**Kick-off: cassette synthesis module for gallium-68 tracers**

Hospital radiopharmacies want to label peptides behind lead without handling them. We will sell a remotely run synthesis module from our catalogue: 100 machines a year. Each does about 200 runs, so single-use sets come to some 20,000 a year.

**Process**
- Twelve three-way stopcocks for liquid at up to 3 bar, and three for nitrogen at 4 bar and leak tests.
- The sterile path uses bought manifolds of three stopcocks, 31 mm apart, with 6 % Luer ports. Allow 0.6 N m at each handle.
- A standard 10 mL syringe, 14.5 mm bore, full stroke: 100 N and up to 10 mm/s.
- A 10R vial, 24 mm across and 45 mm high. Set point up to 220 °C; 5 mL from 20 to 95 °C within 5 minutes.
- One activity reading at the vial, and one that can be aimed beside the flow path and takes a 10 N knock.

**Place and handling**
- With vessels and lines it must fit a hot-cell bay 700 mm wide, 500 mm deep and 550 mm high.
- At most 20 kg, lifted in one piece by two people. Design the lift for four times the weight.
- Gloved hands change the single-use set without tools, and cannot fit it the wrong way round.
- Surfaces are wiped with alcohol and may be splashed with dilute hydrochloric acid.
- A hospital must be able to exchange a faulty function on site.

**Supply and safety**
- 24 V from a cabinet outside the cell, 160 W at most.
- When power goes, the syringe must hold its place, the gas must shut and the heater must go off. Overheating needs a cut-out that does not rely on software.

**Cost**
Works cost below €9,000 a machine, and below €1.50 for the carrier of each single-use set. Processes and suppliers are open.

---

**What the process asks of the drives**

The syringe's bore has an area of π/4 × 14.5² = 165 mm². Liquid at 3 bar pushes back with 50 N, so the 100 N asked for leaves half for friction and reserve. A stroke of 65 mm moves 165 × 65 = 10.7 mL. The fifteen stopcocks each need 0.6 N m and must report where they stand, because a pump stroke against a wrongly set valve can spoil a dose.

**Stacking four functions in a 700 mm bay**

One housing would be stiff, but a failed heater would send the whole machine back. I split it into heater, gas, cassette and syringe modules. Side by side, these take 130 + 130 + 262 + 130 mm and three gaps of 2 mm, or 658 mm. The regulator and detector stand add about 120 mm, which breaks the bay's width. Stacked on a 132 × 78 mm grid, the body is 394 wide, 135 deep and 468 mm high.

Heater and gas modules stand at left, the cassette module at right, and the syringe tower above its left half. A 39 mm riser lifts the tower. It leaves 45 mm between the syringe's connector and the tube end on the stopcock below; without it, 6 mm would be left and no tube could turn there.

Twelve stopcocks in one row would need four manifolds at 132 mm, or 528 mm. Two rows of six fit the 262 mm module. The lower row hangs upside down, so its drives point away from the upper ones.

**Fifteen valve drives at 31 mm pitch**

A 42 mm stepper does not fit the pitch, and gives 0.42 N m without a gearbox. A small geared stepper would fit, but needs a position sensor and its own driver, fifteen times over. The cost aim decides for serial-bus servos: 20 mm wide, metal-geared, with an absolute encoder. They stall at about 1.75 N m on 6 V (2 × 6/6.8), so 0.6 N m is a third of stall.

Three servos sit in one milled aluminium carrier. A stainless shaft runs in a flanged polymer bush, so side loads stay off the servo. Its 30 mm head has slots of 4.5 mm for handles of 4.1 mm, with a lead-in. Only the middle bush locates the carrier in the panel; the outer two have room for the scatter in pitch. A lip seal at each shaft keeps splashes out.

**Pushing a syringe without a relief valve**

A belt on a 12.7 mm pulley needs 100 N × 6.35 mm = 0.64 N m, beyond the motor, and lets go without power. A Tr8 × 1.5 screw holds by itself. At an estimated efficiency of 0.226 it needs 100 × 0.0015/(2π × 0.226) = 0.11 N m from a stepper of 0.42 N m at 1.5 A. At 10 mm/s it turns at 400 rpm, or 42 rad/s. The back-EMF there, at most 0.42/1.5 × 42 = 12 V, leaves half of the 24 V to drive the current.

A relief valve would open the sterile path, so the motor current limits the pressure. The driver's ceiling of 0.56 A gives 0.42 × 0.56/1.5 = 0.157 N m, or about 150 N; the working setting of 0.2 A stalls near 53 N, which is 3 bar after piston friction. The price is that this current must be trimmed on each machine against the pressure sensor. A wrong setting could still press with 150/165 = 0.91 MPa, or 9 bar, so a force switch under the barrel's flange, where its lead need not move, must cut the motor at the path's limit, without software. Its sprung seat, its relay in the motor's feed and its trip force, which waits for the buyer's answer below, have to be worked out.

Syringe and screw are 78 mm apart front to back and 29 mm sideways, so 100 N puts 7.8 and 2.9 N m on the rail. Over the carriage's 32 mm these are couples of 244 and 91 N, against a rating of 3.7 kN. The carriage arm passes the panel through a 6.4 mm slot, behind which it is cranked round a fixed guard strip. Two flanged ball bearings take thrust both ways, and a third floats at the top. Limit switches and rubber bumpers end the stroke.

**A hot vial that lifts out past the gas manifold**

The vial must lift out past the gas stopcocks. With its axis 46 mm before the panel, the cap passes them by 46 − 10.3 − 34.2 = 1.5 mm.

An aluminium well of about 95 g holds two 50 W cartridges. Well, vial, fittings and 5 mL of liquid store about 124 J/K, so 75 K takes 124 × 75/100 = 93 s, before losses and the liquid's lag. Jacket, cap and spacers are glass-filled PPS. Of these, only the three spacers touch the well; at 220 °C they work at the plastic's long-term limit.

Two transistors in series feed the heaters, one of them behind a watchdog. A latching cut-out opens at 240 °C, 20 K under the limit of the PTFE lines. All other liquid lines are PVC, so air must cool the batch to 50 °C before it is drawn into them.

The leak test can bring the vials' septa the full 4 bar. Holes of 1.8 mm would grip the 2.4 mm tubes at an estimated 3.5 bar. Holes of 1.2 mm are twice as far under the tube's size and grip at about 3.5 × 1.2/0.6 = 7 bar; the price is that the tubes go in harder.

**A cassette that fits one way**

At 20,000 sets a year, the carrier's cost aim rules out machining. Plate and bar are moulded in ABS with 2 mm walls and draft. Four screws join them round the manifolds' tabs.

Two seats with noses of 5 and 4 mm enter a hole and a slot. Turned round, the 5 mm nose meets a slot 4.2 mm high and is refused. The noses stand 194 mm apart, so 0.6 N m loads each with 3 N. Screws would need a tool for every run, so two hand cams press the cassette on rubber pads and close 8° past dead centre.

**Housings for a hundred a year**

Casting tools do not pay at this volume, and milled boxes waste metal. Each housing is 1.5 mm stainless sheet, laser-cut, bent and welded to milled end frames, then polished. Front panels are 3 mm. Tie posts hold each panel, so it stays put when the rear cover comes off. Base and riser are milled aluminium, anodised.

Acid left standing pits 304 steel and eats through anodising. The metal outside is therefore to get a primer and a clear epoxy coat, about 0.03 mm in all, masked at close fits, running faces and earth contacts. Acid attacks acetal too, so the cassette's clamps, the syringe's holders and the gas manifold's retainer are glass-filled PPS.

Modules locate on pins, with close openings at left and wider ones at right. Under the heater and gas modules the front pins have heads: the module is set down 8 mm too far back and drawn forward under them. Rear straps bar the way back. A 6.35 mm back plate ties base, cassette module, riser and tower.

**One cable, and boards away from the activity**

Five boards stand on the rear covers. One 8 mm cable carries power and data from module to module. Drives, heaters and valves peak at 6.1 A, against plugs for 12 A. Inner leads have folded slack, so a cover can lie behind its module while plugged in. Servos, motor, screw, rail, heaters, sensors, valves and regulator are bought.

**Building and servicing it**

Housings are welded, polished and coated first. Drives are built on the panels, the panels go into their frames, and the covers close from behind. Then the modules are stacked and strapped. The heater module comes out only after the gas module above it, and the cassette module after tower and riser.

**Check against the brief**

- Stopcocks, 0.6 N m: met by the servo's rating; life to be tested.
- Syringe: the drive reaches 100 N, with 150 N at its ceiling, but the 3 bar setting for this syringe stalls at 53 N, so 100 N is missed in use; 10 mm/s and full stroke met. On this bore 100 N makes 100/165 = 0.61 MPa, or 6 bar: does the buyer want that force from the drive alone, or a liquid path for 6 bar?
- Liquid at 3 bar: missed. Without the force switch, only a current setting keeps the drive from pressing to 9 bar. The path itself is to be tested.
- Nitrogen at 4 bar: to be tested. The vial septa, with an estimated grip of 7 bar, need a proof test, with the vials full of water, at 1.5 × 4 = 6 bar.
- 220 °C, and 95 °C in 5 minutes: power suffices, as even a bare well at 220 °C would lose only about 0.008 m² × 15 W/m²K × 200 K = 24 W of the 100; spacers and liquid lag to be tested.
- Activity readings: met, one in the reactor's neck and one on a jointed stand. A 10 N knock on its tip bends the 5 mm rod to 94 MPa, and one on a detector turned up above it to about 140, both under the 215 at which 304 yields; the grip of its clamps is to be tested.
- Bay: met, about 600 × 440 × 468 mm with lines and vessels as laid out, in 700 × 500 × 550.
- Mass: estimated at 16 to 18 kg; to be weighed.
- Lift: 18 × 9.81 × 4 = 706 N on two of the four handles puts about 20 MPa in their M4 screws. The sheet round the left front hook is the weak spot, at an estimated 165 MPa against a yield of 215; to be tested.
- Set change without tools, one way round: met. The gas manifold, which stays on, needs a screwdriver.
- Wiping and acid: missed. Rear gaskets and lip seals keep out wiping, but the tower's slot has only a guard strip behind it, and there is no IP rating. The slot needs a pair of sealing lips in the 4.5 − 3.04 = 1.46 mm between panel and carriage arm; their shape has to be worked out, and their drag, which adds to the motor's load. The bought regulator and its fittings still have acetal outside and need a hood or another make. The coat is to be tested with acid. Screw heads, masked faces and the hot well's nickel go without it, so splashes must be wiped off with water after the run.
- Exchange on site: met by module, in the order above.
- Supply: estimated at (6.1 + 0.5) A × 24 V = 158 W, with the servos moving one after another. That leaves little to spare; to be tested.
- Power loss: met; the screw locks, since its efficiency of 0.226 is below the 0.5 it would need to run back, the gas valves close and the heaters lose their feed. Stopcocks are held by gear friction alone.
- Independent cut-out: met, at 240 °C; its tolerance has to be specified within the 10 K that remain to the reactor septum's 250 °C.
- Cost: not costed. Machine and carrier, the latter with its share of the moulds, have to be priced against €9,000 and €1.50.

The model that follows has no force switch, no slot lips, no coat on its metal and no cure for the regulator's acetal yet. These four, the septa's proof test, the coat's acid test, the costing and the buyer's answer all hold up its release.

design.py (build123d, millimetres) builds the pieces and their assembly, and ends with product, the parts list, where each made piece names the folder of its shop programs. Its other words: bodies: what moves as one, the first standing still; joins: how the copies of a body hold; joints: a tree, each at 0 in the pose drawn; stops: copies that meet at the end of a range; couples: gears, screws, belts and cables; followers: pushed along until they touch; cables: drawn only; order: each copy with the way it comes from, and how far; show: about six seconds of the product at work; beside: lies by the product; yearly: how many are made in a year; spec: the ratings, loads, sizes and flows of such a product; drives: what moves each axis; tools: tool points with their payload; unit: two parts of one bought reducer or screw. Part 1 of 5:

FILE: design.py
"""Cassette radiopharmaceutical synthesizer: heater, gas, cassette and syringe modules on one base."""
from math import asin, atan2, copysign, cos, degrees, hypot, radians, sin, sqrt, tan

from build123d import *


# x runs right from the left wall, y back from the front panels, z up from the bench.
# Pieces that lie on a panel are drawn facing the operator: x right, y up, z out of the panel.

# ---- Stock and threads
SHEET, PLATE = 1.52, 3.04
PITCH = {2.5: 0.45, 3: 0.5, 4: 0.7, 5: 0.8, 6: 1, 8: 1.25}
CLEAR = {2.5: 2.9, 3: 3.4, 4: 4.5}
KEY = {2.5: 2, 3: 2.5, 4: 3}
CAP_HEAD = {2.5: 4.5, 3: 5.5, 4: 7}
FLANGE_HEAD = {3: 6.9, 4: 9.4}
LEAD_IN, TIGHT = 0.4, 0.02  # dowel holes are reamed under size
INSERT_D, INSERT_L = 6, 8  # heat-set insert M5
WALL, RIB, ROOT_R, DRAFT = 2, 1.2, 0.6, 1  # of the mouldings; ribs and pegs take half the draft

# ---- Stacking grid
MODULE_W, MODULE_H, DEPTH, GAP = 130, 78, 135, 2
BASE_H, RISER_H = 39, 39
SMALL = (MODULE_W, MODULE_H)
WIDE = (2 * MODULE_W + GAP, 2 * MODULE_H)
TALL = (MODULE_W, 3 * MODULE_H)
WIDTH = MODULE_W + GAP + WIDE[0]
LEFT_X = MODULE_W / 2
TOWER_X = LEFT_X + MODULE_W + GAP
WIDE_X = WIDTH - WIDE[0] / 2
DECK_Z = BASE_H + 2 * MODULE_H
MID_Z = BASE_H + MODULE_H
TOWER_Z = DECK_Z + RISER_H + TALL[1] / 2
PIN_X, PIN_SPAN, PIN_D, PIN_HOLE, PIN_H = 54, 100, 6, 6.4, 8  # stacking pins
PIN_SLOT, ROOF_HOLE = 8, 4.2  # a floor's right-hand holes are slots, which take up the scatter of the bends
PIN_YS = (DEPTH / 2 - PIN_SPAN / 2, DEPTH / 2 + PIN_SPAN / 2)
SMALL_PIN_XS = (-PIN_X, PIN_X)
HOOK_X, HOOK_SLIDE, HOOK_D, HOOK_NECK, KEYHOLE = 52.5, 8, 10, 1.75, 10.4  # the left modules' front pins have heads, which hold the floor above by its keyholes
HOOKS = [(x, PIN_YS[0] + HOOK_SLIDE) for x in (-HOOK_X, HOOK_X)]
REAR_PINS = [(x, PIN_YS[1]) for x in SMALL_PIN_XS]
WIDE_PIN_XS = tuple(side * (MODULE_W + GAP) / 2 + x for side in (-1, 1) for x in SMALL_PIN_XS)

# ---- Housings
CORNER = 2 * SHEET
RETURN, LAP = 24, 5  # the wrap's ends turn in, and a plate is welded over them from inside: the lap takes up the scatter of the bends
FRAME_T, FRAME_RIM, FRAME_R = 7.94, 4, 2
FRAME_BORDER, FRAME_LEDGE, FRAME_SPIGOT, REBATE_R = 4, 6, 1.65, 2.5
WRAP_L = DEPTH - 2 * FRAME_RIM
PANEL_INSET, PANEL_R = 4.3, 2.2
GASKET_T, GASKET_W = 2.3, 4  # closed-cell EPDM sponge, squeezed by a third
POST_INSET, POST_AF, POST_TAP, POST_SINK, POST_REACH = 14.5, 9.525, 10, 4.6, 130  # tie posts
LUG_R, LUG_HOLE = 5.5, 6  # the posts draw the panel's studs through these lugs of the front frame
POST_L = DEPTH - FRAME_T - SHEET
TYPE_PLATE, TYPE_R, TYPE_T, TYPE_INSET = (25.5, 10.5), 1.5, 0.2, (6, 8)  # left blank; from the module's upper right corner
HANDLE_D, HANDLE_H, HANDLE_R, HANDLE_TAP = 7.938, 28, 11, 9

# ---- Base, riser and what ties the stack together
FOOT_D, FOOT_H, FOOT_PROUD, FOOT_SEAT = 10, 3, 1, 10.5
LEG_W, NOTCH_W, NOTCH_Z, NOTCH_R, SKIRT_Z = 19, 5, 16, 0.5, 5
BASE_WALL, BASE_TOP, BASE_RIB, POCKET_R = 6, 6, 14, 10
RIB_XS = (MODULE_W + GAP / 2, WIDE_X)
FEET = [(x, y) for x in (LEG_W / 2, WIDTH - LEG_W / 2) for y in (12, DEPTH - 12)] + [(x, DEPTH / 2) for x in RIB_XS]
BASE_PINS = [(LEFT_X + x, y) for x, y in REAR_PINS] + [(WIDE_X + x, y) for x in (WIDE_PIN_XS[0], WIDE_PIN_XS[-1]) for y in PIN_YS]
BASE_HOOKS, HOOK_SINK = [(LEFT_X + x, y) for x, y in HOOKS], 8
RISER_PINS = [(x, y) for x in SMALL_PIN_XS for y in PIN_YS]
DOWEL_L = 12
STRAP_W, TIE_HOLE, TIE_TAP = 14, 5.5, 11
BASE_TIES = [(x, BASE_H - POST_INSET) for x in (POST_INSET, MODULE_W - POST_INSET, MODULE_W + GAP + POST_INSET, WIDE_X, WIDTH - POST_INSET)]
RISER_TIES = [(x, RISER_H / 2) for x in (-PIN_X, PIN_X)]
BACK_T, BACK_TOP = 6.35, 381  # the black plate behind the tower
BACK_LOW, BACK_FOOT, BACK_OPEN, BACK_WINDOW, BACK_FORK, BACK_R = 15, 76, 88, 98, 265, 6
CHANNEL_W, CHANNEL_Z, RISER_FLOOR = 92, 20, 6
RAIL_W, RAIL_D, RAIL_TOP, RAIL_FACE, RAIL_H = 90, 48, 3, 6, 15
RAIL_HOLE_Z, HOLDER_SPAN = -8, 18
RAIL_SCREWS = [(-22, 10), (40, 10), (-36, 40), (36, 40)]
HOLDER_W, HOLDER_T, HOLDER_REACH = 26, 4.5, 15
HOLDER_TOP, HOLDER_SHELF, HOLDER_LIP, HOLDER_SCREW_Z = 5, -8, -15.5, -11.5
FORK_T, FORK_H, FORK_GAP, FORK_DEEP = 10, 22, 14, 13

# ---- Stopcock drives
VALVE_PITCH, ROW_OFFSET = 31, 29.5
VALVE_XS = (-VALVE_PITCH, 0, VALVE_PITCH)
BANK_X = (MODULE_W + GAP) / 2
GAS_BANKS = [(0, ROW_OFFSET - MODULE_H / 2, 0)]
CASSETTE_BANKS = [(x, y, turn) for y, turn in ((ROW_OFFSET, 0), (-ROW_OFFSET, 180)) for x in (-BANK_X, BANK_X)]
ALL_OPEN, LEFT, THROUGH, RIGHT = 0, 90, 180, 270  # a stopcock joins all three ports, its side port to one end, or end to end
VALVE_SET = {5: RIGHT}
CARRIER_W, CARRIER_LOW, CARRIER_HIGH, CARRIER_T = 86, -20.5, 40.5, 16
CARRIER_POCKET, CARRIER_DEEP, CARRIER_TAP, CARRIER_HOLE = (22, 41.4), 9.8, 6, 3.8
CARRIER_STUDS = [(x, y) for x in (-VALVE_PITCH / 2, VALVE_PITCH / 2) for y in (-12, 32)]
SERVO_L, SERVO_W, SERVO_UP, SERVO_DOWN, SERVO_MID = 40.4, 20, 10, 26.7, 10.1  # standard servo case
SERVO_EARS, SERVO_EAR_T, SERVO_COLLAR = 54.5, 2.5, 1.6
SERVO_HOLES = [(x, SERVO_MID + y) for x in (-5, 5) for y in (-24.75, 24.75)]
SERVO_Z = -PLATE - CARRIER_T - SERVO_EAR_T
SPLINE_D, SPLINE_ROOT, SPLINE_TEETH, SPLINE_H, SPLINE_PLAY = 5.9, 5.3, 25, 3.8, 0.1  # 25T servo spline
SPLINE_TOP = SERVO_Z + SERVO_UP + SERVO_COLLAR + SPLINE_H
BUSH_BORE, BUSH_D, BUSH_L, BUSH_FLANGE, BUSH_T = 12, 14, 9, 20, 1
BUSH_PILOT, BUSH_FREE = BUSH_D + 0.03, 14.29  # in the panel: a bank's middle hole, and its outer two, reamed 9/16 inch
JOURNAL_D, SHAFT_END, HUB_D, HUB_Z, FLANGE_Z = 11.94, -9.5, 25.2, 1.4, 3.2
DRIVER_D, DRIVER_SEAT, DRIVER_T = 30, 7.5, 7.5
SHAFT_BORE, SPLINE_MOUTH, SPIGOT_D, SPIGOT_L = 7.5, 6.6, 7.4, 1.5
DRIVER_SCREWS, DRIVER_SINK = [(-8.3, 6.8), (8.3, -6.8)], 2.5
HANDLE_W, SLOT_W, SLOT_DEEP, SLOT_HUB, SLOT_ROOM = 4.1, 4.5, 5.1, 12, 0.6
SLOT_RAMP, RAMP_ANGLE = 1.2, 30  # turns a handle into its slot from 7 deg off
HANDLE_Z = DRIVER_SEAT + DRIVER_T - SLOT_DEEP + SLOT_ROOM

# ---- Manifolds: 6 % Luer ports
FLOW_Z, BARREL_D, BARREL_BACK, BARREL_FRONT, CORE_D, FLOW_D = 27, 11, 17, 34, 7.6, 2.5
PORT_D, LUER_D, LUER_IN, SIDE_MOUTH, END_MOUTH = 6.5, 4.2, 4.5, 13.5, 44
TAB_W, TAB_LOW, TAB_Z, TAB_T = 79, -23.5, 24, 2
PEGS, PEG_D = [(-5, -19.5), (5, -19.5)], 4
NUT_D, NUT_L, NIPPLE_D, NIPPLE_L = 10, 20, 4.5, 26.5
CARTRIDGE_MOUTH, TEE_MOUTH, FILTER_MOUTH, NEEDLE_L, NEEDLE_D, NEEDLE_MOUTH = 29, 6, 18, 40, 0.9, 12
TUBE_D, GAS_TUBE_D = 2.4, 4
COUPLER_L, COUPLER_NUT, STEM_D = 2 * (BANK_X - END_MOUTH), 14.5, 3.2
STEM_IN, STEM_TRAVEL = 6, 3  # the stem slides so far either way in its socket until it is bonded
BARB_ROOT, BARB_TIP = 10, 16
RETAINER_W, RETAINER_TOP, RETAINER_LOW, RETAINER_WEB, RETAINER_T, RETAINER_SEAT_W = 40, 19.5, -28.5, 2.6, 17.5, 30
RETAINER_SCREWS = [(-VALVE_PITCH / 2, 15.5), (VALVE_PITCH / 2, 15.5)]

# ---- Cassette and its clamps
CASSETTE_W, CASSETTE_H, CASSETTE_T = 204, 47, 9
CASSETTE_FACE = TAB_Z + CASSETTE_T
BAR_W, BAR_H, BAR_T, BAR_R, BOSS_D, BOSS_PILOT = 206, 32, 8, 3, 6.6, 2.5
CASSETTE_SCREWS = [(x, 0) for x in (-90, -40, 40, 90)]
SEAT_XS, SEAT_D, SEAT_PILOT, SEAT_TAP = (-BANK_X - VALVE_PITCH, BANK_X + VALVE_PITCH), 11, 6, 11
KEY_NOSE, SEAT_NOSE, NOSE_L, NOSE_PLAY, NOSE_SLOT = 5, 4, 6.5, 0.2, 5.6  # the thicker nose refuses a cassette that is turned round
PAD_T, PAD_SQUEEZE = 3, 0.6  # rubber pads on the seats keep about 45 N on each cam
SHELF_X, SHELF_Y, SHELF_W, SHELF_D, SHELF_PAD, SHELF_HOLE_Z, SHELF_DROP = -68, 8, 54, 19, (36, 15, 0.6), 14, 51
SHELF_HOLE, SHELF_BORE = (SHELF_X, SHELF_Y, CASSETTE_T + SHELF_HOLE_Z), TUBE_D + 0.05  # the reagent's tube is solvent-bonded in it
CLAMP_X, CLAMP_REACH, CLAMP_W, CLAMP_BLOCK, CLAMP_END = 117.5, 40, 19, 22, 3
CLAMP_TOP, CLAMP_UNDER, CLAMP_LOW, CLAMP_SCREW_ZS = 14, 6, -9, (-4, 9)
CAM_R, CAM_T, CAM_NOSE, CAM_NOSE_T, CAM_BORE = 13, 11.8, 20.5, 9, 6.1
CAM_THROW, CAM_PRESS, CAM_OVER = 3.5, 40, 8  # the eccentric presses on the cassette's ear at 40 deg, and is shut 8 deg past its dead centre
CAM_CENTRE = Vector(CAM_THROW, 0).rotate(Axis.Z, CAM_PRESS + CAM_OVER)
CAM_TOUCH = CAM_CENTRE + Vector(CAM_R, 0).rotate(Axis.Z, CAM_PRESS)
EAR_W, EAR_TIP = 10, 106.2
LEVER_ANGLE, LEVER_D, LEVER_ROOT, LEVER_TIP, LEVER_KNURL = 55, 6, 5.5, 35, 6
LEVER_FLANK = CAM_THROW * sin(radians(CAM_PRESS + CAM_OVER + LEVER_ANGLE)) - LEVER_D / 2
CAM_STOP = (CLAMP_REACH - CLAMP_BLOCK, -CLAMP_W / 2)  # the post's corner, which the open lever's flank meets
CAM_SWING = int(360 - LEVER_ANGLE - degrees(atan2(*CAM_STOP) - asin(LEVER_FLANK / hypot(*CAM_STOP))))
DETENT_Y, DETENT_Z, DETENT_BALL, DETENT_OUT = 8.5, CLAMP_UNDER + 0.15, 3, 0.75
DIMPLE = CAM_T / 2 - (DETENT_Z + DETENT_BALL / 2 - DETENT_OUT - DETENT_BALL / sqrt(2))

# ---- Reactor
REACTOR_Y, REACTOR_Z, REACTOR_D, REACTOR_H = -46, 33, 60, 66  # the vial's cap rises clear in front of the gas manifold
NECK_W, NECK_R, JACKET_CHAMFER, JACKET_MOUTH = 36, 10, 3.5, 31
JACKET_BORE, JACKET_ROOF, LOBE_W, LOBE_Y, LOBE_TOP = 46, 60, 14, 21, 34
CAP_T, CAP_SPIGOT, CAP_RECESS, CAP_FLOOR, CAP_SCREW_R, CAP_SINK = 6.5, 8, 41, 3, 26, 2.7
CAP_SCREW_ANGLES, WELL_POST_ANGLES, VENT_ANGLES = (30, 150, 270), (30, 120, 270), (210, 330)  # no post stands before a tab of the cut-out
NECK_SCREWS = [(x, z) for x in (-12, 12) for z in (20, 55)]
WIRE_PORT, WIRE_Z, AIR_Z, PROBE_Z = 9, 26, 40, 54
WIRE_D, WIRE_XS, WIRE_SEAL_L = 1, (-2.4, -0.8, 0.8, 2.4), 6
WELL_D, WELL_BORE, WELL_Z, WELL_FLOOR, WELL_H, WELL_RIM, WELL_RIM_D = 41, 24.3, 20, 9, 38, 43, 29  # bored for a 10R vial
WELL_RING, HEATER_D, HEATER_L, HEATER_ANGLES, PROBE_ANGLE = 16.3, 6, 30, (10, 170), 90
HEATER_STOP_OFF = 22  # a screw so many degrees beside each heater, whose flange laps over the heater's end
HEATER_STOP_ANGLES = (HEATER_ANGLES[0] - HEATER_STOP_OFF, HEATER_ANGLES[1] + HEATER_STOP_OFF)
VIAL_LIFT = REACTOR_H - WELL_Z - WELL_FLOOR + 3
CUTOUT_PITCH, CUTOUT_ANGLE, CUTOUT_EAR, SPACER_D = 24, 60, 0.9, 7

# ---- Syringe drive; x counts from the syringe's axis, z from the bench
SYRINGE_Y, STROKE, LEAD = -35, 65, 1.5  # screw Tr8x1.5, ISO 2904, whose core is thicker than its journals
SLOT_X, SLOT_Z, SLOT_SIZE = -27, 349.5, (6.4, 148)
BRACKET_GAP, BRACKET_T, BRACKET_X, BRACKET_LEG, BRACKET_Z, BRACKET_KNEE = 1, 4.76, (-33, 21), 12, (302, 369.5), 346
BRACKET_SCREW_ZS, BRACKET_DOWEL_Z = (313, 324, 335), 340
BLOCK_W, BLOCK_FRONT, BLOCK_Z, BLOCK_H, KEEPER_T = 40, -15, 352, 16, 4
BLOCK_BACK = -SYRINGE_Y - BRACKET_GAP - BRACKET_T
BLOCK_SCREWS = [(x, z) for x in (-8, 8) for z in (4.5, 11.5)]
KEEPER_SCREWS = [(x, y) for x in (-15, 15) for y in (-7, 12)]
DISC_SLOT, DISC_ROOM, KEEPER_NOTCH = 21, 2.5, 13
KNOB_D, KNOB_H, KNOB_GAP, KNOB_DOME, KNOB_STEP = 17, 16, 0.6, 7, 0.6
BARREL_OD, BARREL_ID, BARREL_L, FLANGE_SEAT, FLANGE_T, DISC_T = 16.4, 14.5, 81, 341.5, 1.8, 1.5  # 10 mL Luer-lock syringe
CRADLE_W, CRADLE_BACK, CRADLE_NECK, CRADLE_REACH, CRADLE_H = 32, 13, 18.6, 31, 20
CRADLE_SCREWS = [(x, z) for x in (-11, 11) for z in (-16, -4)]
CHEEK_T, CHEEK_REACH, CHEEK_LIP, CHEEK_TOP, CHEEK_LOW, CHEEK_SLOT = 5, 47, 38, 4.5, -21.5, 2
LIP_RAMP = (2.5, 1)  # lifts the lip over a thicker flange
CHEEK_SCREWS, CATCH_AT, CATCH_NOSE, CATCH_BALL = [(-22, -5), (-22, -15)], (-38, -8), 8.3, 2.5
CATCH_OUT = round(CATCH_NOSE + CATCH_BALL / 2 - sqrt((BARREL_OD + CATCH_BALL) ** 2 / 4 - (CATCH_AT[0] - SYRINGE_Y) ** 2), 2)
SPINE_X, SPINE_Z, SPINE_T, SPINE_GROOVE = (-15, 44), (260, 460), 7, 1
SPINE_BACK = PLATE + SPINE_T
SPINE_STUDS = [(-7, 268), (38.5, 385), (38.5, 430), (-7, 453)]
GUIDE_Z, GUIDE_L, GUIDE_W, GUIDE_H, GUIDE_PITCH = 373, 120, 12, 8, 25  # miniature rail, size 12, with the long carriage
GUIDE_Y = SPINE_BACK - SPINE_GROOVE
GUIDE_HOLES = [GUIDE_Z + k * GUIDE_PITCH for k in range(-2, 3)]
SLIDER_Z, SLIDER_H, SLIDER_HOLES = 340, 13, [(x, z) for x in (-10, 10) for z in (-10, 10)]
ARM_FRONT, ARM_T, ARM_Z, ARM_RIGHT = GUIDE_Y + SLIDER_H, 7, (308, 373.5), 14
TONGUE_T, TONGUE_TOP, CRANK_Y, CRANK_R, WEB_X = 5.6, 343, (4.5, 9.5), 4.2, (-21, -16)
SPINDLE = (29, 43)
MOTOR_Z, MOTOR_S, MOTOR_L, MOTOR_PILOT, MOTOR_PLATE_W, MOTOR_PLATE_T = 295, 42.3, 40, 22, 46, 8  # NEMA 17 face
MOTOR_HOLES = [(x, y) for x in (-15.5, 15.5) for y in (-15.5, 15.5)]
MOTOR_PLATE_SCREWS = (-9, 9)
COUPLING_Z, COUPLING_D, COUPLING_L, COUPLING_SCREWS = 306, 19, 25, (6, 19)
COUPLING_HUB, COUPLING_RELIEF = 9, 6  # between its hubs the bore is relieved, so that the shaft ends stand clear of the beams
BEARING_D, BEARING_BORE, BEARING_T, BEARING_FLANGE, SHIM_T = 13, 6, 5, 1.1, 1  # F686, flanged
BALL_R, BALL_TRACK = 1, 4.7
BEARING_FLOAT = 0.5  # the top bearing slides in its block; its flange stands off by so much
PILLOW_W, PILLOW_BACK, PILLOW_SCREWS, PILLOW_DOWELS = 26, 23, (-9, 9), (-3, 3)
THRUST_Z, THRUST_H, STEADY_Z, STEADY_H = 339, 12, 443, 10
NUT_BLOCK_Z, NUT_BLOCK_H, NUT_RECESS, NUT_BLOCK_LEFT, NUT_BLOCK_ARM = 354, 21, 7, -40, 15
NUT_BLOCK_SCREWS, LEAD_NUT_HOLES = (-35, -23), [(8, 0), (0, 8), (-8, 0), (0, -8)]
BUMPER_AT, LIMIT_AT, LIMIT_L, LIMIT_PROUD = (-7, 17), (6, 17), 18, 2.6  # set by its thread to switch 0.6 before the bumper, without touching
GUARD_X, GUARD_W, GUARD_HALF, GUARD_RISE, GUARD_END, GUARD_STUD = -29.5, 15, 78, 12, 98, 91

# ---- Boards and rear fittings
BOARD_W, BOARD_H, BOARD_T, BOARD_STAND = 86, 54, 1.6, 40
BOARD_HOLES = [(x, y) for x in (-39, 39) for y in (-23, 23)]
BUS_AT, BUS_HOLE, SENSOR_AT, SENSOR_HOLE = [(-15, 16), (15, 16)], 16.2, (0, -16), 10.2
WIDE_BUS = [(BUS_AT[0][0] - BANK_X, BUS_AT[0][1]), (BUS_AT[1][0] + BANK_X, BUS_AT[1][1])]
PH_HIGH, XH_HIGH, VH_HIGH, VH_PITCH, VH_HOLE = 8, 9.8, 16.5, 3.96, 1.7
SERVO_PLUGS = [(11.5 * (k - 2.5), -21) for k in range(6)]
PRESSURE_PLUG = (35, -11)
MOTOR_PLUG, ENCODER_PLUG, LOW_PLUG, HIGH_PLUG, DETECTOR_PLUG = (-27, -21), (-12, -21), (2, -21), (14, -21), (27, -21)
HEATER_PLUG, AIR_PLUG, PROBE_PLUG, GAS_PLUG, ACTIVITY_PLUG = (-27, -20), (-13, -21), (-2, -21), (8, -21), (28, -21)
COOLER_AT, COOLER_PORTS, COOLER_OUT, COOLER_SCREWS, COOLER_T, COOLER_COILS = (0, -16), (-9, 9), (16, 0), (-20, 20), 14, (-15, 0)
BUS_PLUG_L, SENSOR_PLUG_L = 42, 28

# ---- Side hangers, regulator and detector stand
HANGER_OUT, HANGER_IN, HANGER_L, HANGER_DROP = 5, 17, 117, 45
HANGER_HOLES, HANGER_HOLE_Z = (-41.5, -15.5, 15.5, 41.5), -9
SIDE_BUMPER_D, SIDE_BUMPER_Y = 11, 15
MOUNT_T, MOUNT_Y, MOUNT_Z, MOUNT_CUT = 12, (13, 62), (160, 207), 9
REGULATOR_AT, REGULATOR_TILT = (-46, 45, 218.5), 30
REG_PLATE_Z, REG_PLATE_T, REG_PLATE, REG_LEG, REG_LEG_LOW = -26, 1.9, (-20, 21, -20, 48), (-6, 30), -52
REG_PLATE_X = -HANGER_OUT - MOUNT_T - REGULATOR_AT[0]
REG_SCREWS, REG_THREAD, REG_PORT = [(2, -44), (22, -44)], 28, 21
TRANSDUCER_AT, ADAPTER_D, ADAPTER_L, ADAPTER_TAPS, PORT_SEAL_T = (9, 35), 17, 29, (8.5, 7.5), 4
ADAPTER_PORTS = [deep + 2 for deep in ADAPTER_TAPS]  # their flat floors are the sealing faces
ROD_D, ROD_L, ROD_AT, ROD_TILT, ROD_UNDER = 5, 134, (WIDTH + 9.5, 41, 188), 30, 10
ROD_FOOT_T, ROD_FOOT_Y, ROD_FOOT_Z = 12, (21, 57), (179, 197)
ROD_SPOT_D, ROD_SPOT_UP = 7, 8  # a spot face square to the rod, which the drill starts on
KNUCKLE_W, KNUCKLE_Y, KNUCKLE_H, KNUCKLE_BOLT, SLIT_W, SWIVEL_L = 11, (-6, 14), 16, 8, 1.2, 6
KNUCKLE_UP, KNUCKLE_TURN, ARM_TURN, ARM_L, ARM_OVER, ARM_IN, CLIP_TURN = 102, -35, -35, 42, 8, 10, 0
CLIP_D, CLIP_L, CLIP_AT, CLIP_BOLT, DETECTOR_D, DETECTOR_L, DETECTOR_OUT = 22, 38, 21, 32, 12, 56, 36

# ---- Vessels that stand before the machine
BOTTLE_AT, BOTTLE_TOP, PRODUCT_AT = (321, -85, 0), 121, (334, -126, 0)
REACTOR_VIAL, REAGENT_VIAL, PRODUCT_VIAL = (24, 45), (22, 40), (32, 74)  # 20 mm crimp necks
VIAL_FLOOR, TUBE_BORE = 1.2, 1
SEPTUM_T, SEPTUM_SQUEEZE, SEPTUM_HOLE = 3, 0.45, 1.2  # the cap squeezes it on the glass; pierced at half the tube's size, it seals on that too, beyond the leak test's 4 bar
COLLAR_D, COLLAR_L, FERRULE_D, FERRULE_GRIP, TUBE_PITCH = 4, 3, 9, 0.08, 4.6  # stops on the tubes, under the septa
DIP_END, DIP_SLANT, VENT_DEEP, TUBE_OUT = 2.2, 20, 6, 4
TEE_AT, Y_AT, Y_PORTS = (245, -27, NUT_D / 2), (105, 52, 229), (-2.3, 2.3)

X, Y, Z = Vector(1, 0, 0), Vector(0, 1, 0), Vector(0, 0, 1)
UP, DOWN = (Align.CENTER, Align.CENTER, Align.MIN), (Align.CENTER, Align.CENTER, Align.MAX)
CUT = Mode.SUBTRACT


# ---- Features
def on(at, way=Z):
    """The place at a point whose z axis looks that way."""
    return Location(Plane(at, z_dir=way))


def level(points, z):
    return [(x, y, z) for x, y in points]


def upright(points, y):
    return [(x, y, z) for x, z in points]


def polar(r, angles):
    return [(r * cos(radians(a)), r * sin(radians(a))) for a in angles]


def block(xs, ys, zs, mode=Mode.ADD):
    with Locations((min(xs), min(ys), min(zs))):
        Box(*(max(v) - min(v) for v in (xs, ys, zs)), align=Align.MIN, mode=mode)


def about(size, middle=0):
    return middle - size / 2, middle + size / 2


def boss(points, way, d, length):
    with Locations(*[on(p, way) for p in points]):
        Cylinder(d / 2, length, align=UP)


def drill(points, way, d, depth):
    """Holes into the face that looks that way."""
    with Locations(*[on(p, way) for p in points]):
        Cylinder(d / 2, depth, align=DOWN, mode=CUT)


def tap(points, way, d, depth, pitch=None):
    """Blind threads, with the tap drill's run-out under them."""
    pitch = pitch or PITCH[d]
    drill(points, way, d, depth)
    drill(points, way, round(d - pitch, 1), depth + 2 * pitch)


def sink(points, way, d):
    """Countersinks of 90 degrees."""
    with Locations(*[on(p, way) for p in points]):
        Cone(0, d / 2, d / 2, align=DOWN, mode=CUT)


def seat(points, way, d, depth):
    """Fitting bores with their lead-in."""
    drill(points, way, d, depth)
    with Locations(*[on(p, way) for p in points]):
        Cone(d / 2 - LEAD_IN, d / 2 + LEAD_IN, 2 * LEAD_IN, align=DOWN, mode=CUT)


def section(points):
    """Half the section of a round piece, as (radius, z); a third number is the radius of the arc that arrives there."""
    with BuildSketch(Plane.XZ) as half:
        with BuildLine():
            for a, b in zip(points, points[1:] + points[:1]):
                RadiusArc(a[:2], b[:2], -b[2]) if len(b) > 2 else Line(a[:2], b[:2])
        make_face()
    return half.sketch


def hexagon(af, z):
    with BuildSketch(Plane.XY.offset(z)) as six:
        RegularPolygon(af / 2, 6, major_radius=False)
    return six.sketch


def flutes(r, count, d, z0, z1):
    """Grip grooves round a knob or nut."""
    drill(level(polar(r, [360 * k / count for k in range(count)]), z1), Z, d, z1 - z0)


def spline_outline(play=0):
    return [polar(((SPLINE_ROOT if k % 2 else SPLINE_D) + play) / 2, [180 * k / SPLINE_TEETH])[0] for k in range(2 * SPLINE_TEETH)]


def post_points(size):
    """The corners of a cover, and the middles of its long sides."""
    xs, ys = ([*about(side - 2 * POST_INSET), *[0] * (side - 2 * POST_INSET > POST_REACH)] for side in size)
    return [(x, y) for x in xs for y in ys]


def on_banks(banks, points):
    """Points of one bank of three valves, for each bank of a panel."""
    return [(x + (-u if turn else u), y + (-v if turn else v)) for x, y, turn in banks for u, v in points]


# ---- Housings
def frame(size, lugs=()):
    w, h = size
    with BuildPart() as part:
        with BuildSketch():
            RectangleRounded(w, h, CORNER)
        extrude(amount=-FRAME_RIM)
        fillet(part.edges().group_by(Axis.Z)[-1], FRAME_R)
        with BuildSketch(Plane.XY.offset(-FRAME_RIM)):  # the spigot that the wrap is welded on
            RectangleRounded(w - 2 * FRAME_SPIGOT, h - 2 * FRAME_SPIGOT, SHEET)
        extrude(amount=FRAME_RIM - FRAME_T)
        with BuildSketch():  # the window
            RectangleRounded(w - 2 * FRAME_LEDGE, h - 2 * FRAME_LEDGE, REBATE_R)
            for post in lugs:
                out = [copysign(POST_INSET, v) if v else 0 for v in post]
                with Locations(Vector(post) + Vector(out) / 2):
                    RectangleRounded(*(2 * LUG_R + abs(v) for v in out), LUG_R - 0.5, mode=CUT)
        extrude(amount=-FRAME_T, mode=CUT)
        with BuildSketch():  # the panel's rebate
            RectangleRounded(w - 2 * FRAME_BORDER, h - 2 * FRAME_BORDER, REBATE_R)
        extrude(amount=-PLATE, mode=CUT)
        if lugs:
            drill(level(lugs, 0), Z, LUG_HOLE, FRAME_T)
    return part.part


def make_small_frame():
    return frame(SMALL)


def make_wide_frame():
    return frame(WIDE)


def make_tall_frame():
    return frame(TALL)


def make_small_front_frame():
    return frame(SMALL, post_points(SMALL))


def make_wide_front_frame():
    return frame(WIDE, post_points(WIDE))


def make_tall_front_frame():
    return frame(TALL, post_points(TALL))


def pin_holes(xs):
    """A floor that is lowered on to four pins."""
    with BuildSketch() as holes:
        with Locations(*[(xs[0], -y) for y in PIN_YS]):
            Circle(PIN_HOLE / 2)
        with Locations(*[(xs[-1], -y) for y in PIN_YS]):
            SlotOverall(PIN_SLOT, PIN_HOLE)
    return holes.sketch


def keyholes():
    """A floor that is set down behind its place and drawn forward under the hook pins' heads; the rear straps then bar the way back."""
    with BuildSketch() as holes:
        for (x, y), (rear_x, rear_y), wide in zip(HOOKS, REAR_PINS, (PIN_HOLE, PIN_SLOT)):
            with Locations((x, HOOK_SLIDE / 2 - y), (rear_x, HOOK_SLIDE / 2 - rear_y)):
                RectangleRounded(wide, HOOK_SLIDE + PIN_HOLE, PIN_D / 2)
            with Locations((x, HOOK_SLIDE - y)):
                RectangleRounded(KEYHOLE + wide - PIN_HOLE, KEYHOLE, HOOK_D / 2)
    return holes.sketch


def pin_grid(xs):
    return [(x, y) for x in xs for y in PIN_YS]


def wrap(size, floor_holes, roof_holes=(), open_side=False):
    w, h = size
    with BuildPart() as part:
        with BuildSketch(Plane.XY.offset(-FRAME_RIM)):
            RectangleRounded(w, h, CORNER)
            RectangleRounded(w - 2 * SHEET, h - 2 * SHEET, CORNER - SHEET, mode=CUT)
            with Locations((w / 2, 0) if open_side else (0, -h / 2)):
                Rectangle(*((4 * SHEET, h - 2 * RETURN) if open_side else (w - 2 * RETURN, 4 * SHEET)), mode=CUT)
        extrude(amount=-WRAP_L)
        with BuildSketch(Plane.XZ.offset(h / 2)):
            add(floor_holes)
        extrude(amount=-SHEET, mode=CUT)
        if roof_holes:
            drill([(x, h / 2, -y) for x, y in roof_holes], Y, ROOF_HOLE, SHEET)
    return part.part


def make_small_wrap():
    return wrap(SMALL, keyholes(), pin_grid(SMALL_PIN_XS))


def make_heater_wrap():
    return wrap(SMALL, keyholes(), HOOKS + REAR_PINS)


def make_wide_wrap():
    return wrap(WIDE, pin_holes(WIDE_PIN_XS), pin_grid(WIDE_PIN_XS))


def make_tall_wrap():
    return wrap(TALL, pin_holes(SMALL_PIN_XS), open_side=True)


def closing_plate(span, pin_xs=()):
    with BuildPart() as part:
        with BuildSketch():
            Rectangle(span - 2 * (RETURN - LAP), DEPTH - 2 * FRAME_T - 0.1)
            for x in pin_xs:
                with Locations((x, -PIN_SPAN / 2), (x, PIN_SPAN / 2)):
                    Circle(PIN_HOLE / 2, mode=CUT)
        extrude(amount=SHEET)
    return part.part


def make_small_floor():
    return closing_plate(SMALL[0])


def make_wide_floor():
    return closing_plate(WIDE[0], WIDE_PIN_XS[1:3])


def make_tall_wall():
    return closing_plate(TALL[1])


def panel_outline(size, holes):
    """A plate that fits a frame's rebate, with its holes as (diameter, points)."""
    with BuildSketch() as outline:
        RectangleRounded(size[0] - 2 * PANEL_INSET, size[1] - 2 * PANEL_INSET, PANEL_R)
        for d, points in holes:
            with Locations(*points):
                Circle(d / 2, mode=CUT)
    return outline.sketch


def bush_holes(banks):
    """The middle bush locates a carrier on the panel. The outer two only clock it: their room takes up the scatter of the pitch."""
    return [(BUSH_PILOT, on_banks(banks, [(0, 0)])), (BUSH_FREE, on_banks(banks, [(x, 0) for x in VALVE_XS if x]))]


def make_gas_panel():
    with BuildPart() as part:
        extrude(panel_outline(SMALL, [*bush_holes(GAS_BANKS), (CLEAR[3], on_banks(GAS_BANKS, RETAINER_SCREWS))]), amount=-PLATE)
    return part.part


NECK_LIFT = REACTOR_Z - BASE_H - MODULE_H / 2


def make_heater_panel():
    holes = [(CLEAR[4], [(x, z + NECK_LIFT) for x, z in NECK_SCREWS])]
    with BuildPart() as part:
        extrude(panel_outline(SMALL, holes), amount=-PLATE)
        with BuildSketch():  # for the wires, the air fitting and the detector
            with Locations((0, (WIRE_Z + PROBE_Z) / 2 + NECK_LIFT)):
                SlotCenterToCenter(PROBE_Z - WIRE_Z, 13, rotation=90)
        extrude(amount=-PLATE, mode=CUT)
    return part.part


def make_cassette_panel():
    screws = [(side * CLAMP_X, z) for side in (-1, 1) for z in CLAMP_SCREW_ZS]
    with BuildPart() as part:
        extrude(panel_outline(WIDE, [*bush_holes(CASSETTE_BANKS), (SEAT_PILOT, [(x, 0) for x in SEAT_XS]), (CLEAR[4], screws)]), amount=-PLATE)
    return part.part


def make_tower_panel():
    screws = [(x, FLANGE_SEAT + z - TOWER_Z) for x, z in CRADLE_SCREWS]
    with BuildPart() as part:
        extrude(panel_outline(TALL, [(CLEAR[3], screws)]), amount=-PLATE)
        with BuildSketch():
            with Locations((SLOT_X, SLOT_Z - TOWER_Z)):
                SlotOverall(SLOT_SIZE[1], SLOT_SIZE[0], rotation=90)
        extrude(amount=-PLATE, mode=CUT)
        sink(level(screws, -PLATE), -Z, 6.8)
    return part.part


def cover(size, board_xs, holes):
    stands = [(x + u, v) for x in board_xs for u, v in BOARD_HOLES]
    with BuildPart() as part:
        extrude(panel_outline(size, [(CLEAR[4], post_points(size)), (CLEAR[3], stands), *holes]), amount=SHEET)
    return part.part


def make_heater_cover():
    x, y = COOLER_AT
    return cover(SMALL, [0], [(BUS_HOLE, BUS_AT), (12.5, [(x + u, y) for u in COOLER_PORTS]), (CLEAR[3], [(x + u, y) for u in COOLER_SCREWS])])


def make_gas_cover():
    return cover(SMALL, [0], [(BUS_HOLE, BUS_AT), (SENSOR_HOLE, [SENSOR_AT])])


def make_cassette_cover():
    return cover(WIDE, [-BANK_X, BANK_X], [(BUS_HOLE, WIDE_BUS)])


def make_tower_cover():
    return cover(TALL, [0], [(BUS_HOLE, BUS_AT), (SENSOR_HOLE, [SENSOR_AT])])


def gasket(size):
    with BuildPart() as part:
        with BuildSketch():
            RectangleRounded(size[0] - 2 * PANEL_INSET, size[1] - 2 * PANEL_INSET, PANEL_R)
            RectangleRounded(size[0] - 2 * (PANEL_INSET + GASKET_W), size[1] - 2 * (PANEL_INSET + GASKET_W), 1, mode=CUT)
        extrude(amount=GASKET_T)
    return part.part


def make_small_gasket():
    return gasket(SMALL)


def make_wide_gasket():
    return gasket(WIDE)


def make_tall_gasket():
    return gasket(TALL)


def make_tie_post():
    with BuildPart() as part:
        extrude(hexagon(POST_AF, 0), amount=-POST_L)
        for z, way in ((0, Z), (-POST_L, -Z)):
            tap([(0, 0, z)], way, 4, POST_TAP)
            sink([(0, 0, z)], way, POST_SINK)
    return part.part


def make_handle():
    with BuildPart() as part:
        with BuildLine(Plane.YZ) as path:
            FilletPolyline((-PIN_SPAN / 2, 0), (-PIN_SPAN / 2, HANDLE_H), (PIN_SPAN / 2, HANDLE_H), (PIN_SPAN / 2, 0), radius=HANDLE_R)
        with BuildSketch():
            with Locations((0, -PIN_SPAN / 2)):
                Circle(HANDLE_D / 2)
        sweep(path=path.line)
        tap([(0, y, 0) for y in about(PIN_SPAN)], -Z, 4, HANDLE_TAP)
    return part.part


STACK_PIN = [(0, 0), (PIN_D / 2, 0), (PIN_D / 2, PIN_H - 1), (PIN_D / 2 - 0.6, PIN_H), (0, PIN_H)]


def make_stacking_pin():
    with BuildPart() as part:
        revolve(section(STACK_PIN), Axis.Z)
        drill([(0, 0, PIN_H)], Z, 4, PIN_H)  # M4
    return part.part


HOOK_PIN = [(0, 0), (PIN_D / 2, 0), (PIN_D / 2, HOOK_NECK), (HOOK_D / 2 - LEAD_IN, HOOK_NECK), (HOOK_D / 2, HOOK_NECK + LEAD_IN), (HOOK_D / 2, PIN_H - 1), (HOOK_D / 2 - 1, PIN_H), (0, PIN_H)]


def make_hook_pin():
    with BuildPart() as part:
        revolve(section(HOOK_PIN), Axis.Z)
        drill([(0, 0, PIN_H)], Z, 4, PIN_H)  # M4
    return part.part


def make_base():
    walls = [LEG_W, *[x for rib in RIB_XS for x in about(BASE_RIB, rib)], WIDTH - LEG_W]
    with BuildPart() as part:
        block((0, WIDTH), (0, DEPTH), (FOOT_PROUD, BASE_H))
        fillet(part.edges().filter_by(Axis.Z), 1.5)
        for ys in ((0, POCKET_R + BASE_WALL), (DEPTH - POCKET_R - BASE_WALL, DEPTH)):  # the skirts stand clear of the bench
            block((LEG_W, WIDTH - LEG_W), ys, (0, SKIRT_Z), CUT)
        for x0, x1 in zip(walls[::2], walls[1::2]):
            block((x0, x1), (0, DEPTH), (0, SKIRT_Z), CUT)
            with BuildSketch():
                with Locations(((x0 + x1) / 2, DEPTH / 2)):
                    RectangleRounded(x1 - x0, DEPTH - 2 * BASE_WALL, POCKET_R)
            extrude(amount=BASE_H - BASE_TOP, mode=CUT)
        for x in (LEG_W, WIDTH - LEG_W - NOTCH_W):
            block((x, x + NOTCH_W), (0, DEPTH), (0, NOTCH_Z), CUT)
        for y in (0, DEPTH):  # the notches' upright edges are broken
            fillet(part.edges().filter_by(Axis.Z).filter_by_position(Axis.Y, *about(0.1, y)).filter_by_position(Axis.Z, 0, NOTCH_Z), NOTCH_R)
        drill(level(FEET, FOOT_PROUD), -Z, FOOT_SEAT, FOOT_H - FOOT_PROUD)
        seat(level(BASE_PINS, BASE_H), Z, PIN_D - TIGHT, DOWEL_L / 2 + 1)
        drill(level(BASE_HOOKS, BASE_H), Z, CLEAR[4], BASE_TOP)
        drill(level(BASE_HOOKS, 0), -Z, HOOK_SINK, BASE_H - BASE_TOP)
        tap(upright(BASE_TIES, DEPTH), Y, 4, TIE_TAP)
    return part.part


def make_riser():
    with BuildPart() as part:
        block(about(MODULE_W), (0, DEPTH), (0, RISER_H))
        fillet(part.edges().filter_by(Axis.Z), 1.5)
        block(about(CHANNEL_W), (0, DEPTH), (CHANNEL_Z, RISER_H), CUT)
        with BuildSketch():
            with Locations((0, DEPTH / 2)):
                RectangleRounded(CHANNEL_W, DEPTH - 2 * BASE_WALL, POCKET_R)
        extrude(amount=CHANNEL_Z - RISER_FLOOR, mode=CUT)
        seat(level(RISER_PINS, RISER_H), Z, PIN_D - TIGHT, DOWEL_L / 2 + 1)
        seat(level(RISER_PINS, 0), -Z, PIN_HOLE, PIN_H + 1)
        drill(level(RAIL_SCREWS, CHANNEL_Z), Z, 3, CHANNEL_Z)  # M3
        tap(upright(RISER_TIES, DEPTH), Y, 4, TIE_TAP)
    return part.part


def make_tie_strap():
    with BuildPart() as part:
        with BuildSketch():
            SlotCenterToCenter(2 * POST_INSET, STRAP_W, rotation=90)
            with Locations((0, -POST_INSET), (0, POST_INSET)):
                Circle(TIE_HOLE / 2, mode=CUT)
        extrude(amount=-PLATE)
    return part.part


CASSETTE_TIES = [(x, y) for x, y in post_points(WIDE) if x <= 0]
TOWER_TIES = [(x, y) for x, y in post_points(TALL) if y <= 0]
BACK_SCREWS = ([(x - TOWER_X, z) for x, z in BASE_TIES[2:4]] + [(WIDE_X - TOWER_X + x, MID_Z + y) for x, y in CASSETTE_TIES]
               + [(x, DECK_Z + z) for x, z in RISER_TIES] + [(x, TOWER_Z + y) for x, y in TOWER_TIES])


def make_back_plate():
    """Ties base, cassette module, riser and tower together."""
    side, fork = MODULE_W / 2, BACK_OPEN / 2
    with BuildPart() as part:
        with BuildSketch() as outline:
            Polygon((-side, BACK_LOW), (BACK_FOOT, BACK_LOW), (BACK_FOOT, DECK_Z), (side, DECK_Z), (side, BACK_TOP), (fork, BACK_TOP), (fork, BACK_FORK),
                    (-fork, BACK_FORK), (-fork, BACK_TOP), (-side, BACK_TOP), align=None)
            fillet(outline.vertices().filter_by_position(Axis.Y, *about(1, BACK_FORK)), BACK_R)
            fillet(outline.vertices().filter_by_position(Axis.Y, BACK_LOW, DECK_Z) + outline.vertices().group_by(Axis.Y)[-1], 1.5)
            with Locations((0, MID_Z)):  # for the cassette module's socket
                RectangleRounded(BACK_OPEN, BACK_WINDOW, BACK_R, mode=CUT)
            with Locations(*BACK_SCREWS):
                Circle(TIE_HOLE / 2, mode=CUT)
        extrude(amount=-BACK_T)
    return part.part


def make_holder_rail():
    with BuildPart() as part:
        block(about(RAIL_W), (-RAIL_FACE, RAIL_D), (0, RAIL_TOP))
        block(about(RAIL_W), (-RAIL_FACE, 0), (RAIL_TOP - RAIL_H, RAIL_TOP))
        drill(level(RAIL_SCREWS, RAIL_TOP), Z, CLEAR[3], RAIL_TOP)
        sink(level(RAIL_SCREWS, RAIL_TOP), Z, 6.8)
        drill([(x + u, -RAIL_FACE, RAIL_HOLE_Z) for x in VALVE_XS for u in about(HOLDER_SPAN)], -Y, 4, RAIL_FACE)  # M4, a pair over each stopcock
        sink([(x - HOLDER_SPAN / 2, -RAIL_FACE, RAIL_HOLE_Z) for x in VALVE_XS], -Y, 6)
    return part.part


def make_holder_bracket():
    with BuildPart() as part:
        block(about(HOLDER_W), (-HOLDER_T, 0), (HOLDER_SHELF, HOLDER_TOP))
        block(about(HOLDER_W), (-HOLDER_REACH, 0), (HOLDER_SHELF, HOLDER_SHELF + 3))
        block(about(HOLDER_W), (-HOLDER_REACH, HOLDER_T - HOLDER_REACH), (HOLDER_LIP, HOLDER_SHELF))
        drill([(x, -HOLDER_T, 0) for x in about(HOLDER_SPAN)], -Y, CLEAR[4], HOLDER_T)
        drill([(x, -HOLDER_REACH, HOLDER_SCREW_Z) for x in about(HOLDER_SPAN)], -Y, CLEAR[3], HOLDER_T)
    return part.part

def make_holder_fork():
    with BuildPart() as part:
        with BuildSketch(Plane.XZ):
            with Locations((0, -FORK_H / 2)):
                RectangleRounded(HOLDER_W, FORK_H, 1)
            with Locations((0, -FORK_H)):
                RectangleRounded(FORK_GAP, 2 * FORK_DEEP, 2.5, mode=CUT)
        extrude(amount=-FORK_T)
        drill([(x, 0, HOLDER_SCREW_Z - HOLDER_SHELF) for x in about(HOLDER_SPAN)], -Y, 3, FORK_T)  # M3
    return part.part


# ---- Stopcock drives
def make_servo_carrier():
    with BuildPart() as part:
        block(about(CARRIER_W), (CARRIER_LOW, CARRIER_HIGH), (-CARRIER_T, 0))
        fillet(part.edges().filter_by(Axis.Z), 3)
        with BuildSketch(Plane.XY.offset(-CARRIER_T)):
            with Locations(*[(x, SERVO_MID) for x in VALVE_XS]):
                RectangleRounded(*CARRIER_POCKET, 2.5)
        extrude(amount=CARRIER_DEEP, mode=CUT)
        seat([(x, 0, 0) for x in VALVE_XS], Z, BUSH_D, CARRIER_T)
        drill(level(CARRIER_STUDS, -CARRIER_T), -Z, CARRIER_HOLE, CARRIER_T)
        sink(level(CARRIER_STUDS, 0), Z, 6.8)  # clears the studs' flanges
        tap([(x + u, v, -CARRIER_T) for x in VALVE_XS for u, v in SERVO_HOLES], -Z, 4, 9)
        tap(level(RETAINER_SCREWS, 0), Z, 3, CARRIER_TAP)
    return part.part


DRIVER_SHAFT = [(0, SHAFT_END), (JOURNAL_D / 2 - 0.5, SHAFT_END), (JOURNAL_D / 2, SHAFT_END + 0.5), (JOURNAL_D / 2, HUB_Z), (HUB_D / 2, HUB_Z), (HUB_D / 2, FLANGE_Z),
                (DRIVER_D / 2 - LEAD_IN, FLANGE_Z), (DRIVER_D / 2, FLANGE_Z + LEAD_IN), (DRIVER_D / 2, DRIVER_SEAT), (0, DRIVER_SEAT)]


def make_driver_shaft():
    with BuildPart() as part:
        revolve(section(DRIVER_SHAFT), Axis.Z)
        seat([(0, 0, DRIVER_SEAT)], Z, SHAFT_BORE, DRIVER_SEAT - SPLINE_TOP)
        sink([(0, 0, SHAFT_END)], -Z, SPLINE_MOUTH)
        with BuildSketch(Plane.XY.offset(SHAFT_END)):  # 25T servo spline, broached right through into the bore
            Polygon(*spline_outline(SPLINE_PLAY), align=None)
        extrude(amount=SPLINE_TOP - SHAFT_END, mode=CUT)
        tap(level(DRIVER_SCREWS, DRIVER_SEAT), Z, 2.5, 3.7)
    return part.part


DRIVER_HEAD = [(0, -SPIGOT_L), (SPIGOT_D / 2 - LEAD_IN, -SPIGOT_L), (SPIGOT_D / 2, LEAD_IN - SPIGOT_L), (SPIGOT_D / 2, 0), (DRIVER_D / 2, 0), (DRIVER_D / 2, DRIVER_T), (0, DRIVER_T)]


def slot_side(width):
    """One wall, from its floor up over the lead-in."""
    return [(width / 2, DRIVER_T - SLOT_DEEP), (width / 2, DRIVER_T - SLOT_RAMP / tan(radians(RAMP_ANGLE))), (width / 2 + SLOT_RAMP, DRIVER_T)]


def make_driver_head():
    with BuildPart() as part:
        revolve(section(DRIVER_HEAD), Axis.Z)
        for turn in (0, 90, 180):  # a slot for each arm of the stopcock's handle
            with BuildSketch(Plane.YZ.rotated((0, 0, turn))):
                Polygon(*slot_side(SLOT_W), *[(-x, z) for x, z in slot_side(SLOT_W)[::-1]], align=None)
            extrude(amount=DRIVER_D, mode=CUT)
        revolve(section([(0, DRIVER_T - SLOT_DEEP), *slot_side(SLOT_HUB), (0, DRIVER_T)]), Axis.Z, mode=CUT)
        drill(level(DRIVER_SCREWS, DRIVER_T), Z, CLEAR[2.5], DRIVER_T)
        drill(level(DRIVER_SCREWS, DRIVER_T), Z, 5, DRIVER_SINK)
    return part.part


def make_manifold_retainer():
    rings = [(x, 0, TAB_Z) for x in VALVE_XS]
    with BuildPart() as part:
        with BuildSketch() as web:
            Rectangle(RETAINER_W, 2 * RETAINER_TOP)
            Rectangle(RETAINER_SEAT_W, -RETAINER_LOW, align=(Align.CENTER, Align.MAX))
            fillet(web.vertices().filter_by_position(Axis.Y, RETAINER_LOW + 1, 0).filter_by_position(Axis.X, *about(RETAINER_W - 1)), 3.3)
        extrude(amount=RETAINER_WEB)
        block(about(RETAINER_W), (9, RETAINER_TOP), (0, RETAINER_T))
        block(about(RETAINER_SEAT_W), (RETAINER_LOW, -11), (0, TAB_Z))
        drill(rings, Z, DRIVER_D + 1.5, TAB_Z - RETAINER_WEB)
        drill(rings, Z, HUB_D + 1, TAB_Z)
        drill(level(RETAINER_SCREWS, RETAINER_T), Z, CLEAR[3], RETAINER_T)
        tap(level(PEGS, TAB_Z), Z, 3, 9.5)
    return part.part


# ---- Cassette clamps and carrier
def make_clamp_post():
    with BuildPart() as part:
        with BuildSketch(Plane.XY.offset(CLAMP_UNDER)):
            with Locations((0, CLAMP_END)):
                Circle(CLAMP_W / 2)
                Rectangle(CLAMP_W, CLAMP_REACH - CLAMP_END, align=(Align.CENTER, Align.MIN))
        extrude(amount=CLAMP_TOP - CLAMP_UNDER)
        block(about(CLAMP_W), (CLAMP_REACH - CLAMP_BLOCK, CLAMP_REACH), (CLAMP_LOW, CLAMP_TOP))
        drill([(0, 0, CLAMP_TOP)], Z, INSERT_D, CLAMP_TOP - CLAMP_UNDER)
        drill([(0, DETENT_Y, CLAMP_TOP)], Z, 5, CLAMP_TOP - CLAMP_UNDER)  # M5
        tap([(0, CLAMP_REACH, z) for z in CLAMP_SCREW_ZS], Y, 4, 11)
    return part.part


LEVER_WAY = Vector(*polar(1, [-LEVER_ANGLE])[0])


def make_clamp_cam():
    pad = CLAMP_REACH - CASSETTE_FACE
    with BuildPart() as part:
        with BuildSketch() as outline:
            with Locations(CAM_CENTRE):
                Circle(CAM_R)
            with Locations((0, pad)):  # past dead centre the nose stops on the cassette's face, and a pull only shuts it harder
                Rectangle(CAM_NOSE, CAM_NOSE_T, align=(Align.MIN, Align.MAX))
            fillet(outline.vertices().filter_by_position(Axis.X, 0, CAM_NOSE), 1.7)
        extrude(amount=CAM_T / 2, both=True)
        seat([(0, 0, CAM_T / 2)], Z, CAM_BORE, CAM_T)
        for side in (1, -1):  # a dimple in each face: turned over, it is the right-hand cam
            sink([(0, DETENT_Y, side * CAM_T / 2)], Z * side, 2 * DIMPLE)
        drill([CAM_CENTRE + LEVER_WAY * CAM_R], LEVER_WAY, LEVER_D, CAM_R - LEVER_ROOT)
    return part.part


LEVER_R, LEVER_L = LEVER_D / 2 + 0.025, LEVER_TIP - LEVER_ROOT  # 0.05 tight in the cam, and knurled at its root
CLAMP_LEVER = [(0, 0), (LEVER_R - 0.5, 0), (LEVER_R, 0.8), (LEVER_R, LEVER_L - 2.5), (LEVER_R - 2.5, LEVER_L, 2.5), (0, LEVER_L)]


def make_clamp_lever():
    with BuildPart() as part:
        revolve(section(CLAMP_LEVER), Axis.Z)
    return part.part


SEAT_H = TAB_Z - BAR_T
PAD_Z = SEAT_H + PAD_SQUEEZE - PAD_T


def seat_profile(nose):
    pilot, low, stop, tip = SEAT_PILOT / 2 - 0.015, 0.24 - PLATE, SEAT_H - PAD_SQUEEZE, SEAT_H + NOSE_L
    return [(0, low), (pilot - 0.3, low), (pilot, low + 0.3), (pilot, 0), (SEAT_D / 2, 0), (SEAT_D / 2, PAD_Z), (SEAT_PILOT / 2, PAD_Z), (SEAT_PILOT / 2, stop),
            (nose / 2, stop), (nose / 2, tip - 1.5), (nose / 2 - 0.8, tip), (0, tip)]


def locating_seat(nose):
    profile = seat_profile(nose)
    with BuildPart() as part:
        revolve(section(profile), Axis.Z)
        tap([(0, 0, profile[0][1])], -Z, 4, SEAT_TAP)
    return part.part


def make_key_seat():
    return locating_seat(KEY_NOSE)


def make_cassette_seat():
    return locating_seat(SEAT_NOSE)


# Plate and bar go to waste with each run. A hundred machines use some 20,000 cassettes a year, so both are moulded.
def make_cassette_plate():
    back, roof, face = (Plane.XY.offset(z) for z in (TAB_T, CASSETTE_T - WALL, CASSETTE_T))
    high = CASSETTE_T - TAB_T
    with BuildPart() as part:
        with BuildSketch(back):  # the ears that the cams press on
            Rectangle(2 * EAR_TIP, EAR_W)
        extrude(amount=high - 1, taper=DRAFT)
        for side in (-1, 1):
            touch = (side * (CLAMP_X - CAM_TOUCH.X), 0, CLAMP_REACH - CAM_TOUCH.Y - TAB_Z)
            split(bisect_by=Plane(touch, z_dir=(side * cos(radians(CAM_PRESS)), 0, sin(radians(CAM_PRESS)))), keep=Keep.BOTTOM)
        with BuildSketch(back):
            RectangleRounded(CASSETTE_W, CASSETTE_H, WALL + 0.5)
        extrude(amount=high, taper=DRAFT)
        fillet(part.edges().group_by(Axis.Z)[-1], 1)
        with BuildSketch(back):  # hollow behind
            RectangleRounded(CASSETTE_W - 2 * WALL, CASSETTE_H - 2 * WALL, 1)
        extrude(amount=high - WALL, taper=DRAFT, mode=CUT)
        fillet(part.edges().filter_by_position(Axis.Z, *about(0.1, CASSETTE_T - WALL)), ROOT_R)
        for plane, length, width in ((back, 2 * (EAR_TIP - WALL), EAR_W - 2 * WALL), (roof, CASSETTE_W - WALL, EAR_W - 2 * WALL - 0.2)):
            with BuildSketch(plane):
                Rectangle(length, width)
        loft(mode=CUT)
        with BuildSketch(roof):  # ribs that hold the manifolds' tabs on their pegs, and the screws' bosses
            with Locations(*[(0, y) for y in about(2 * (ROW_OFFSET + PEGS[0][1]))]):
                Rectangle(CASSETTE_W - WALL, RIB)
            with Locations(*CASSETTE_SCREWS):
                Circle(BOSS_D / 2)
        extrude(amount=WALL - high, taper=DRAFT / 2)
        with BuildSketch(face):  # the shelf that the reagent vial hangs from
            with Locations((SHELF_X, SHELF_Y - WALL / 2)):
                Rectangle(SHELF_W, WALL)
        extrude(amount=SHELF_D, taper=DRAFT / 2)
        fillet(part.edges().group_by(Axis.Z)[-1].filter_by(Axis.Y), 2)
        block(about(SHELF_PAD[0], SHELF_X), (SHELF_Y - SHELF_PAD[1], SHELF_Y - WALL / 2), (CASSETTE_T, CASSETTE_T + SHELF_PAD[2]))
        drill([SHELF_HOLE], Y, SHELF_BORE, WALL)
        drill(level(CASSETTE_SCREWS, CASSETTE_T), Z, CLEAR[3], CASSETTE_T)
        sink(level(CASSETTE_SCREWS, CASSETTE_T), Z, 6.8)
    return part.part


def make_cassette_bar():
    floor, deep = Plane.XY.offset(WALL - BAR_T), BAR_T - WALL
    with BuildPart() as part:
        with BuildSketch():
            RectangleRounded(BAR_W, BAR_H, BAR_R)
        extrude(amount=-BAR_T, taper=DRAFT)
        fillet(part.edges().group_by(Axis.Z)[0], 1.5)
        with BuildSketch():
            RectangleRounded(BAR_W - 2 * WALL, BAR_H - 2 * WALL, BAR_R - WALL)
        extrude(amount=-deep, taper=DRAFT, mode=CUT)
        for points, d, top, draft in ((CASSETTE_SCREWS, BOSS_D, TAB_T, DRAFT), (on_banks(CASSETTE_BANKS, PEGS), PEG_D - 0.1, TAB_T - 0.2, DRAFT / 2)):  # bosses, and pegs for the manifolds' tabs
            with BuildSketch(floor):
                with Locations(*points):
                    Circle(d / 2)
            extrude(amount=deep + top, taper=draft)
        fillet(part.edges().filter_by_position(Axis.Z, *about(0.1, WALL - BAR_T)), ROOT_R)
        with BuildSketch(Plane.XY.offset(TAB_T)):
            with Locations(*CASSETTE_SCREWS):
                Circle(BOSS_PILOT / 2)
        extrude(amount=-deep - TAB_T, taper=DRAFT, mode=CUT)
        with BuildSketch(floor):  # a round hole locates, a slot takes up the length
            with Locations((SEAT_XS[0], 0)):
                Circle((KEY_NOSE + NOSE_PLAY) / 2)
            with Locations((SEAT_XS[1], 0)):
                SlotOverall(NOSE_SLOT, SEAT_NOSE + NOSE_PLAY)
        extrude(amount=-WALL, mode=CUT)
    return part.part
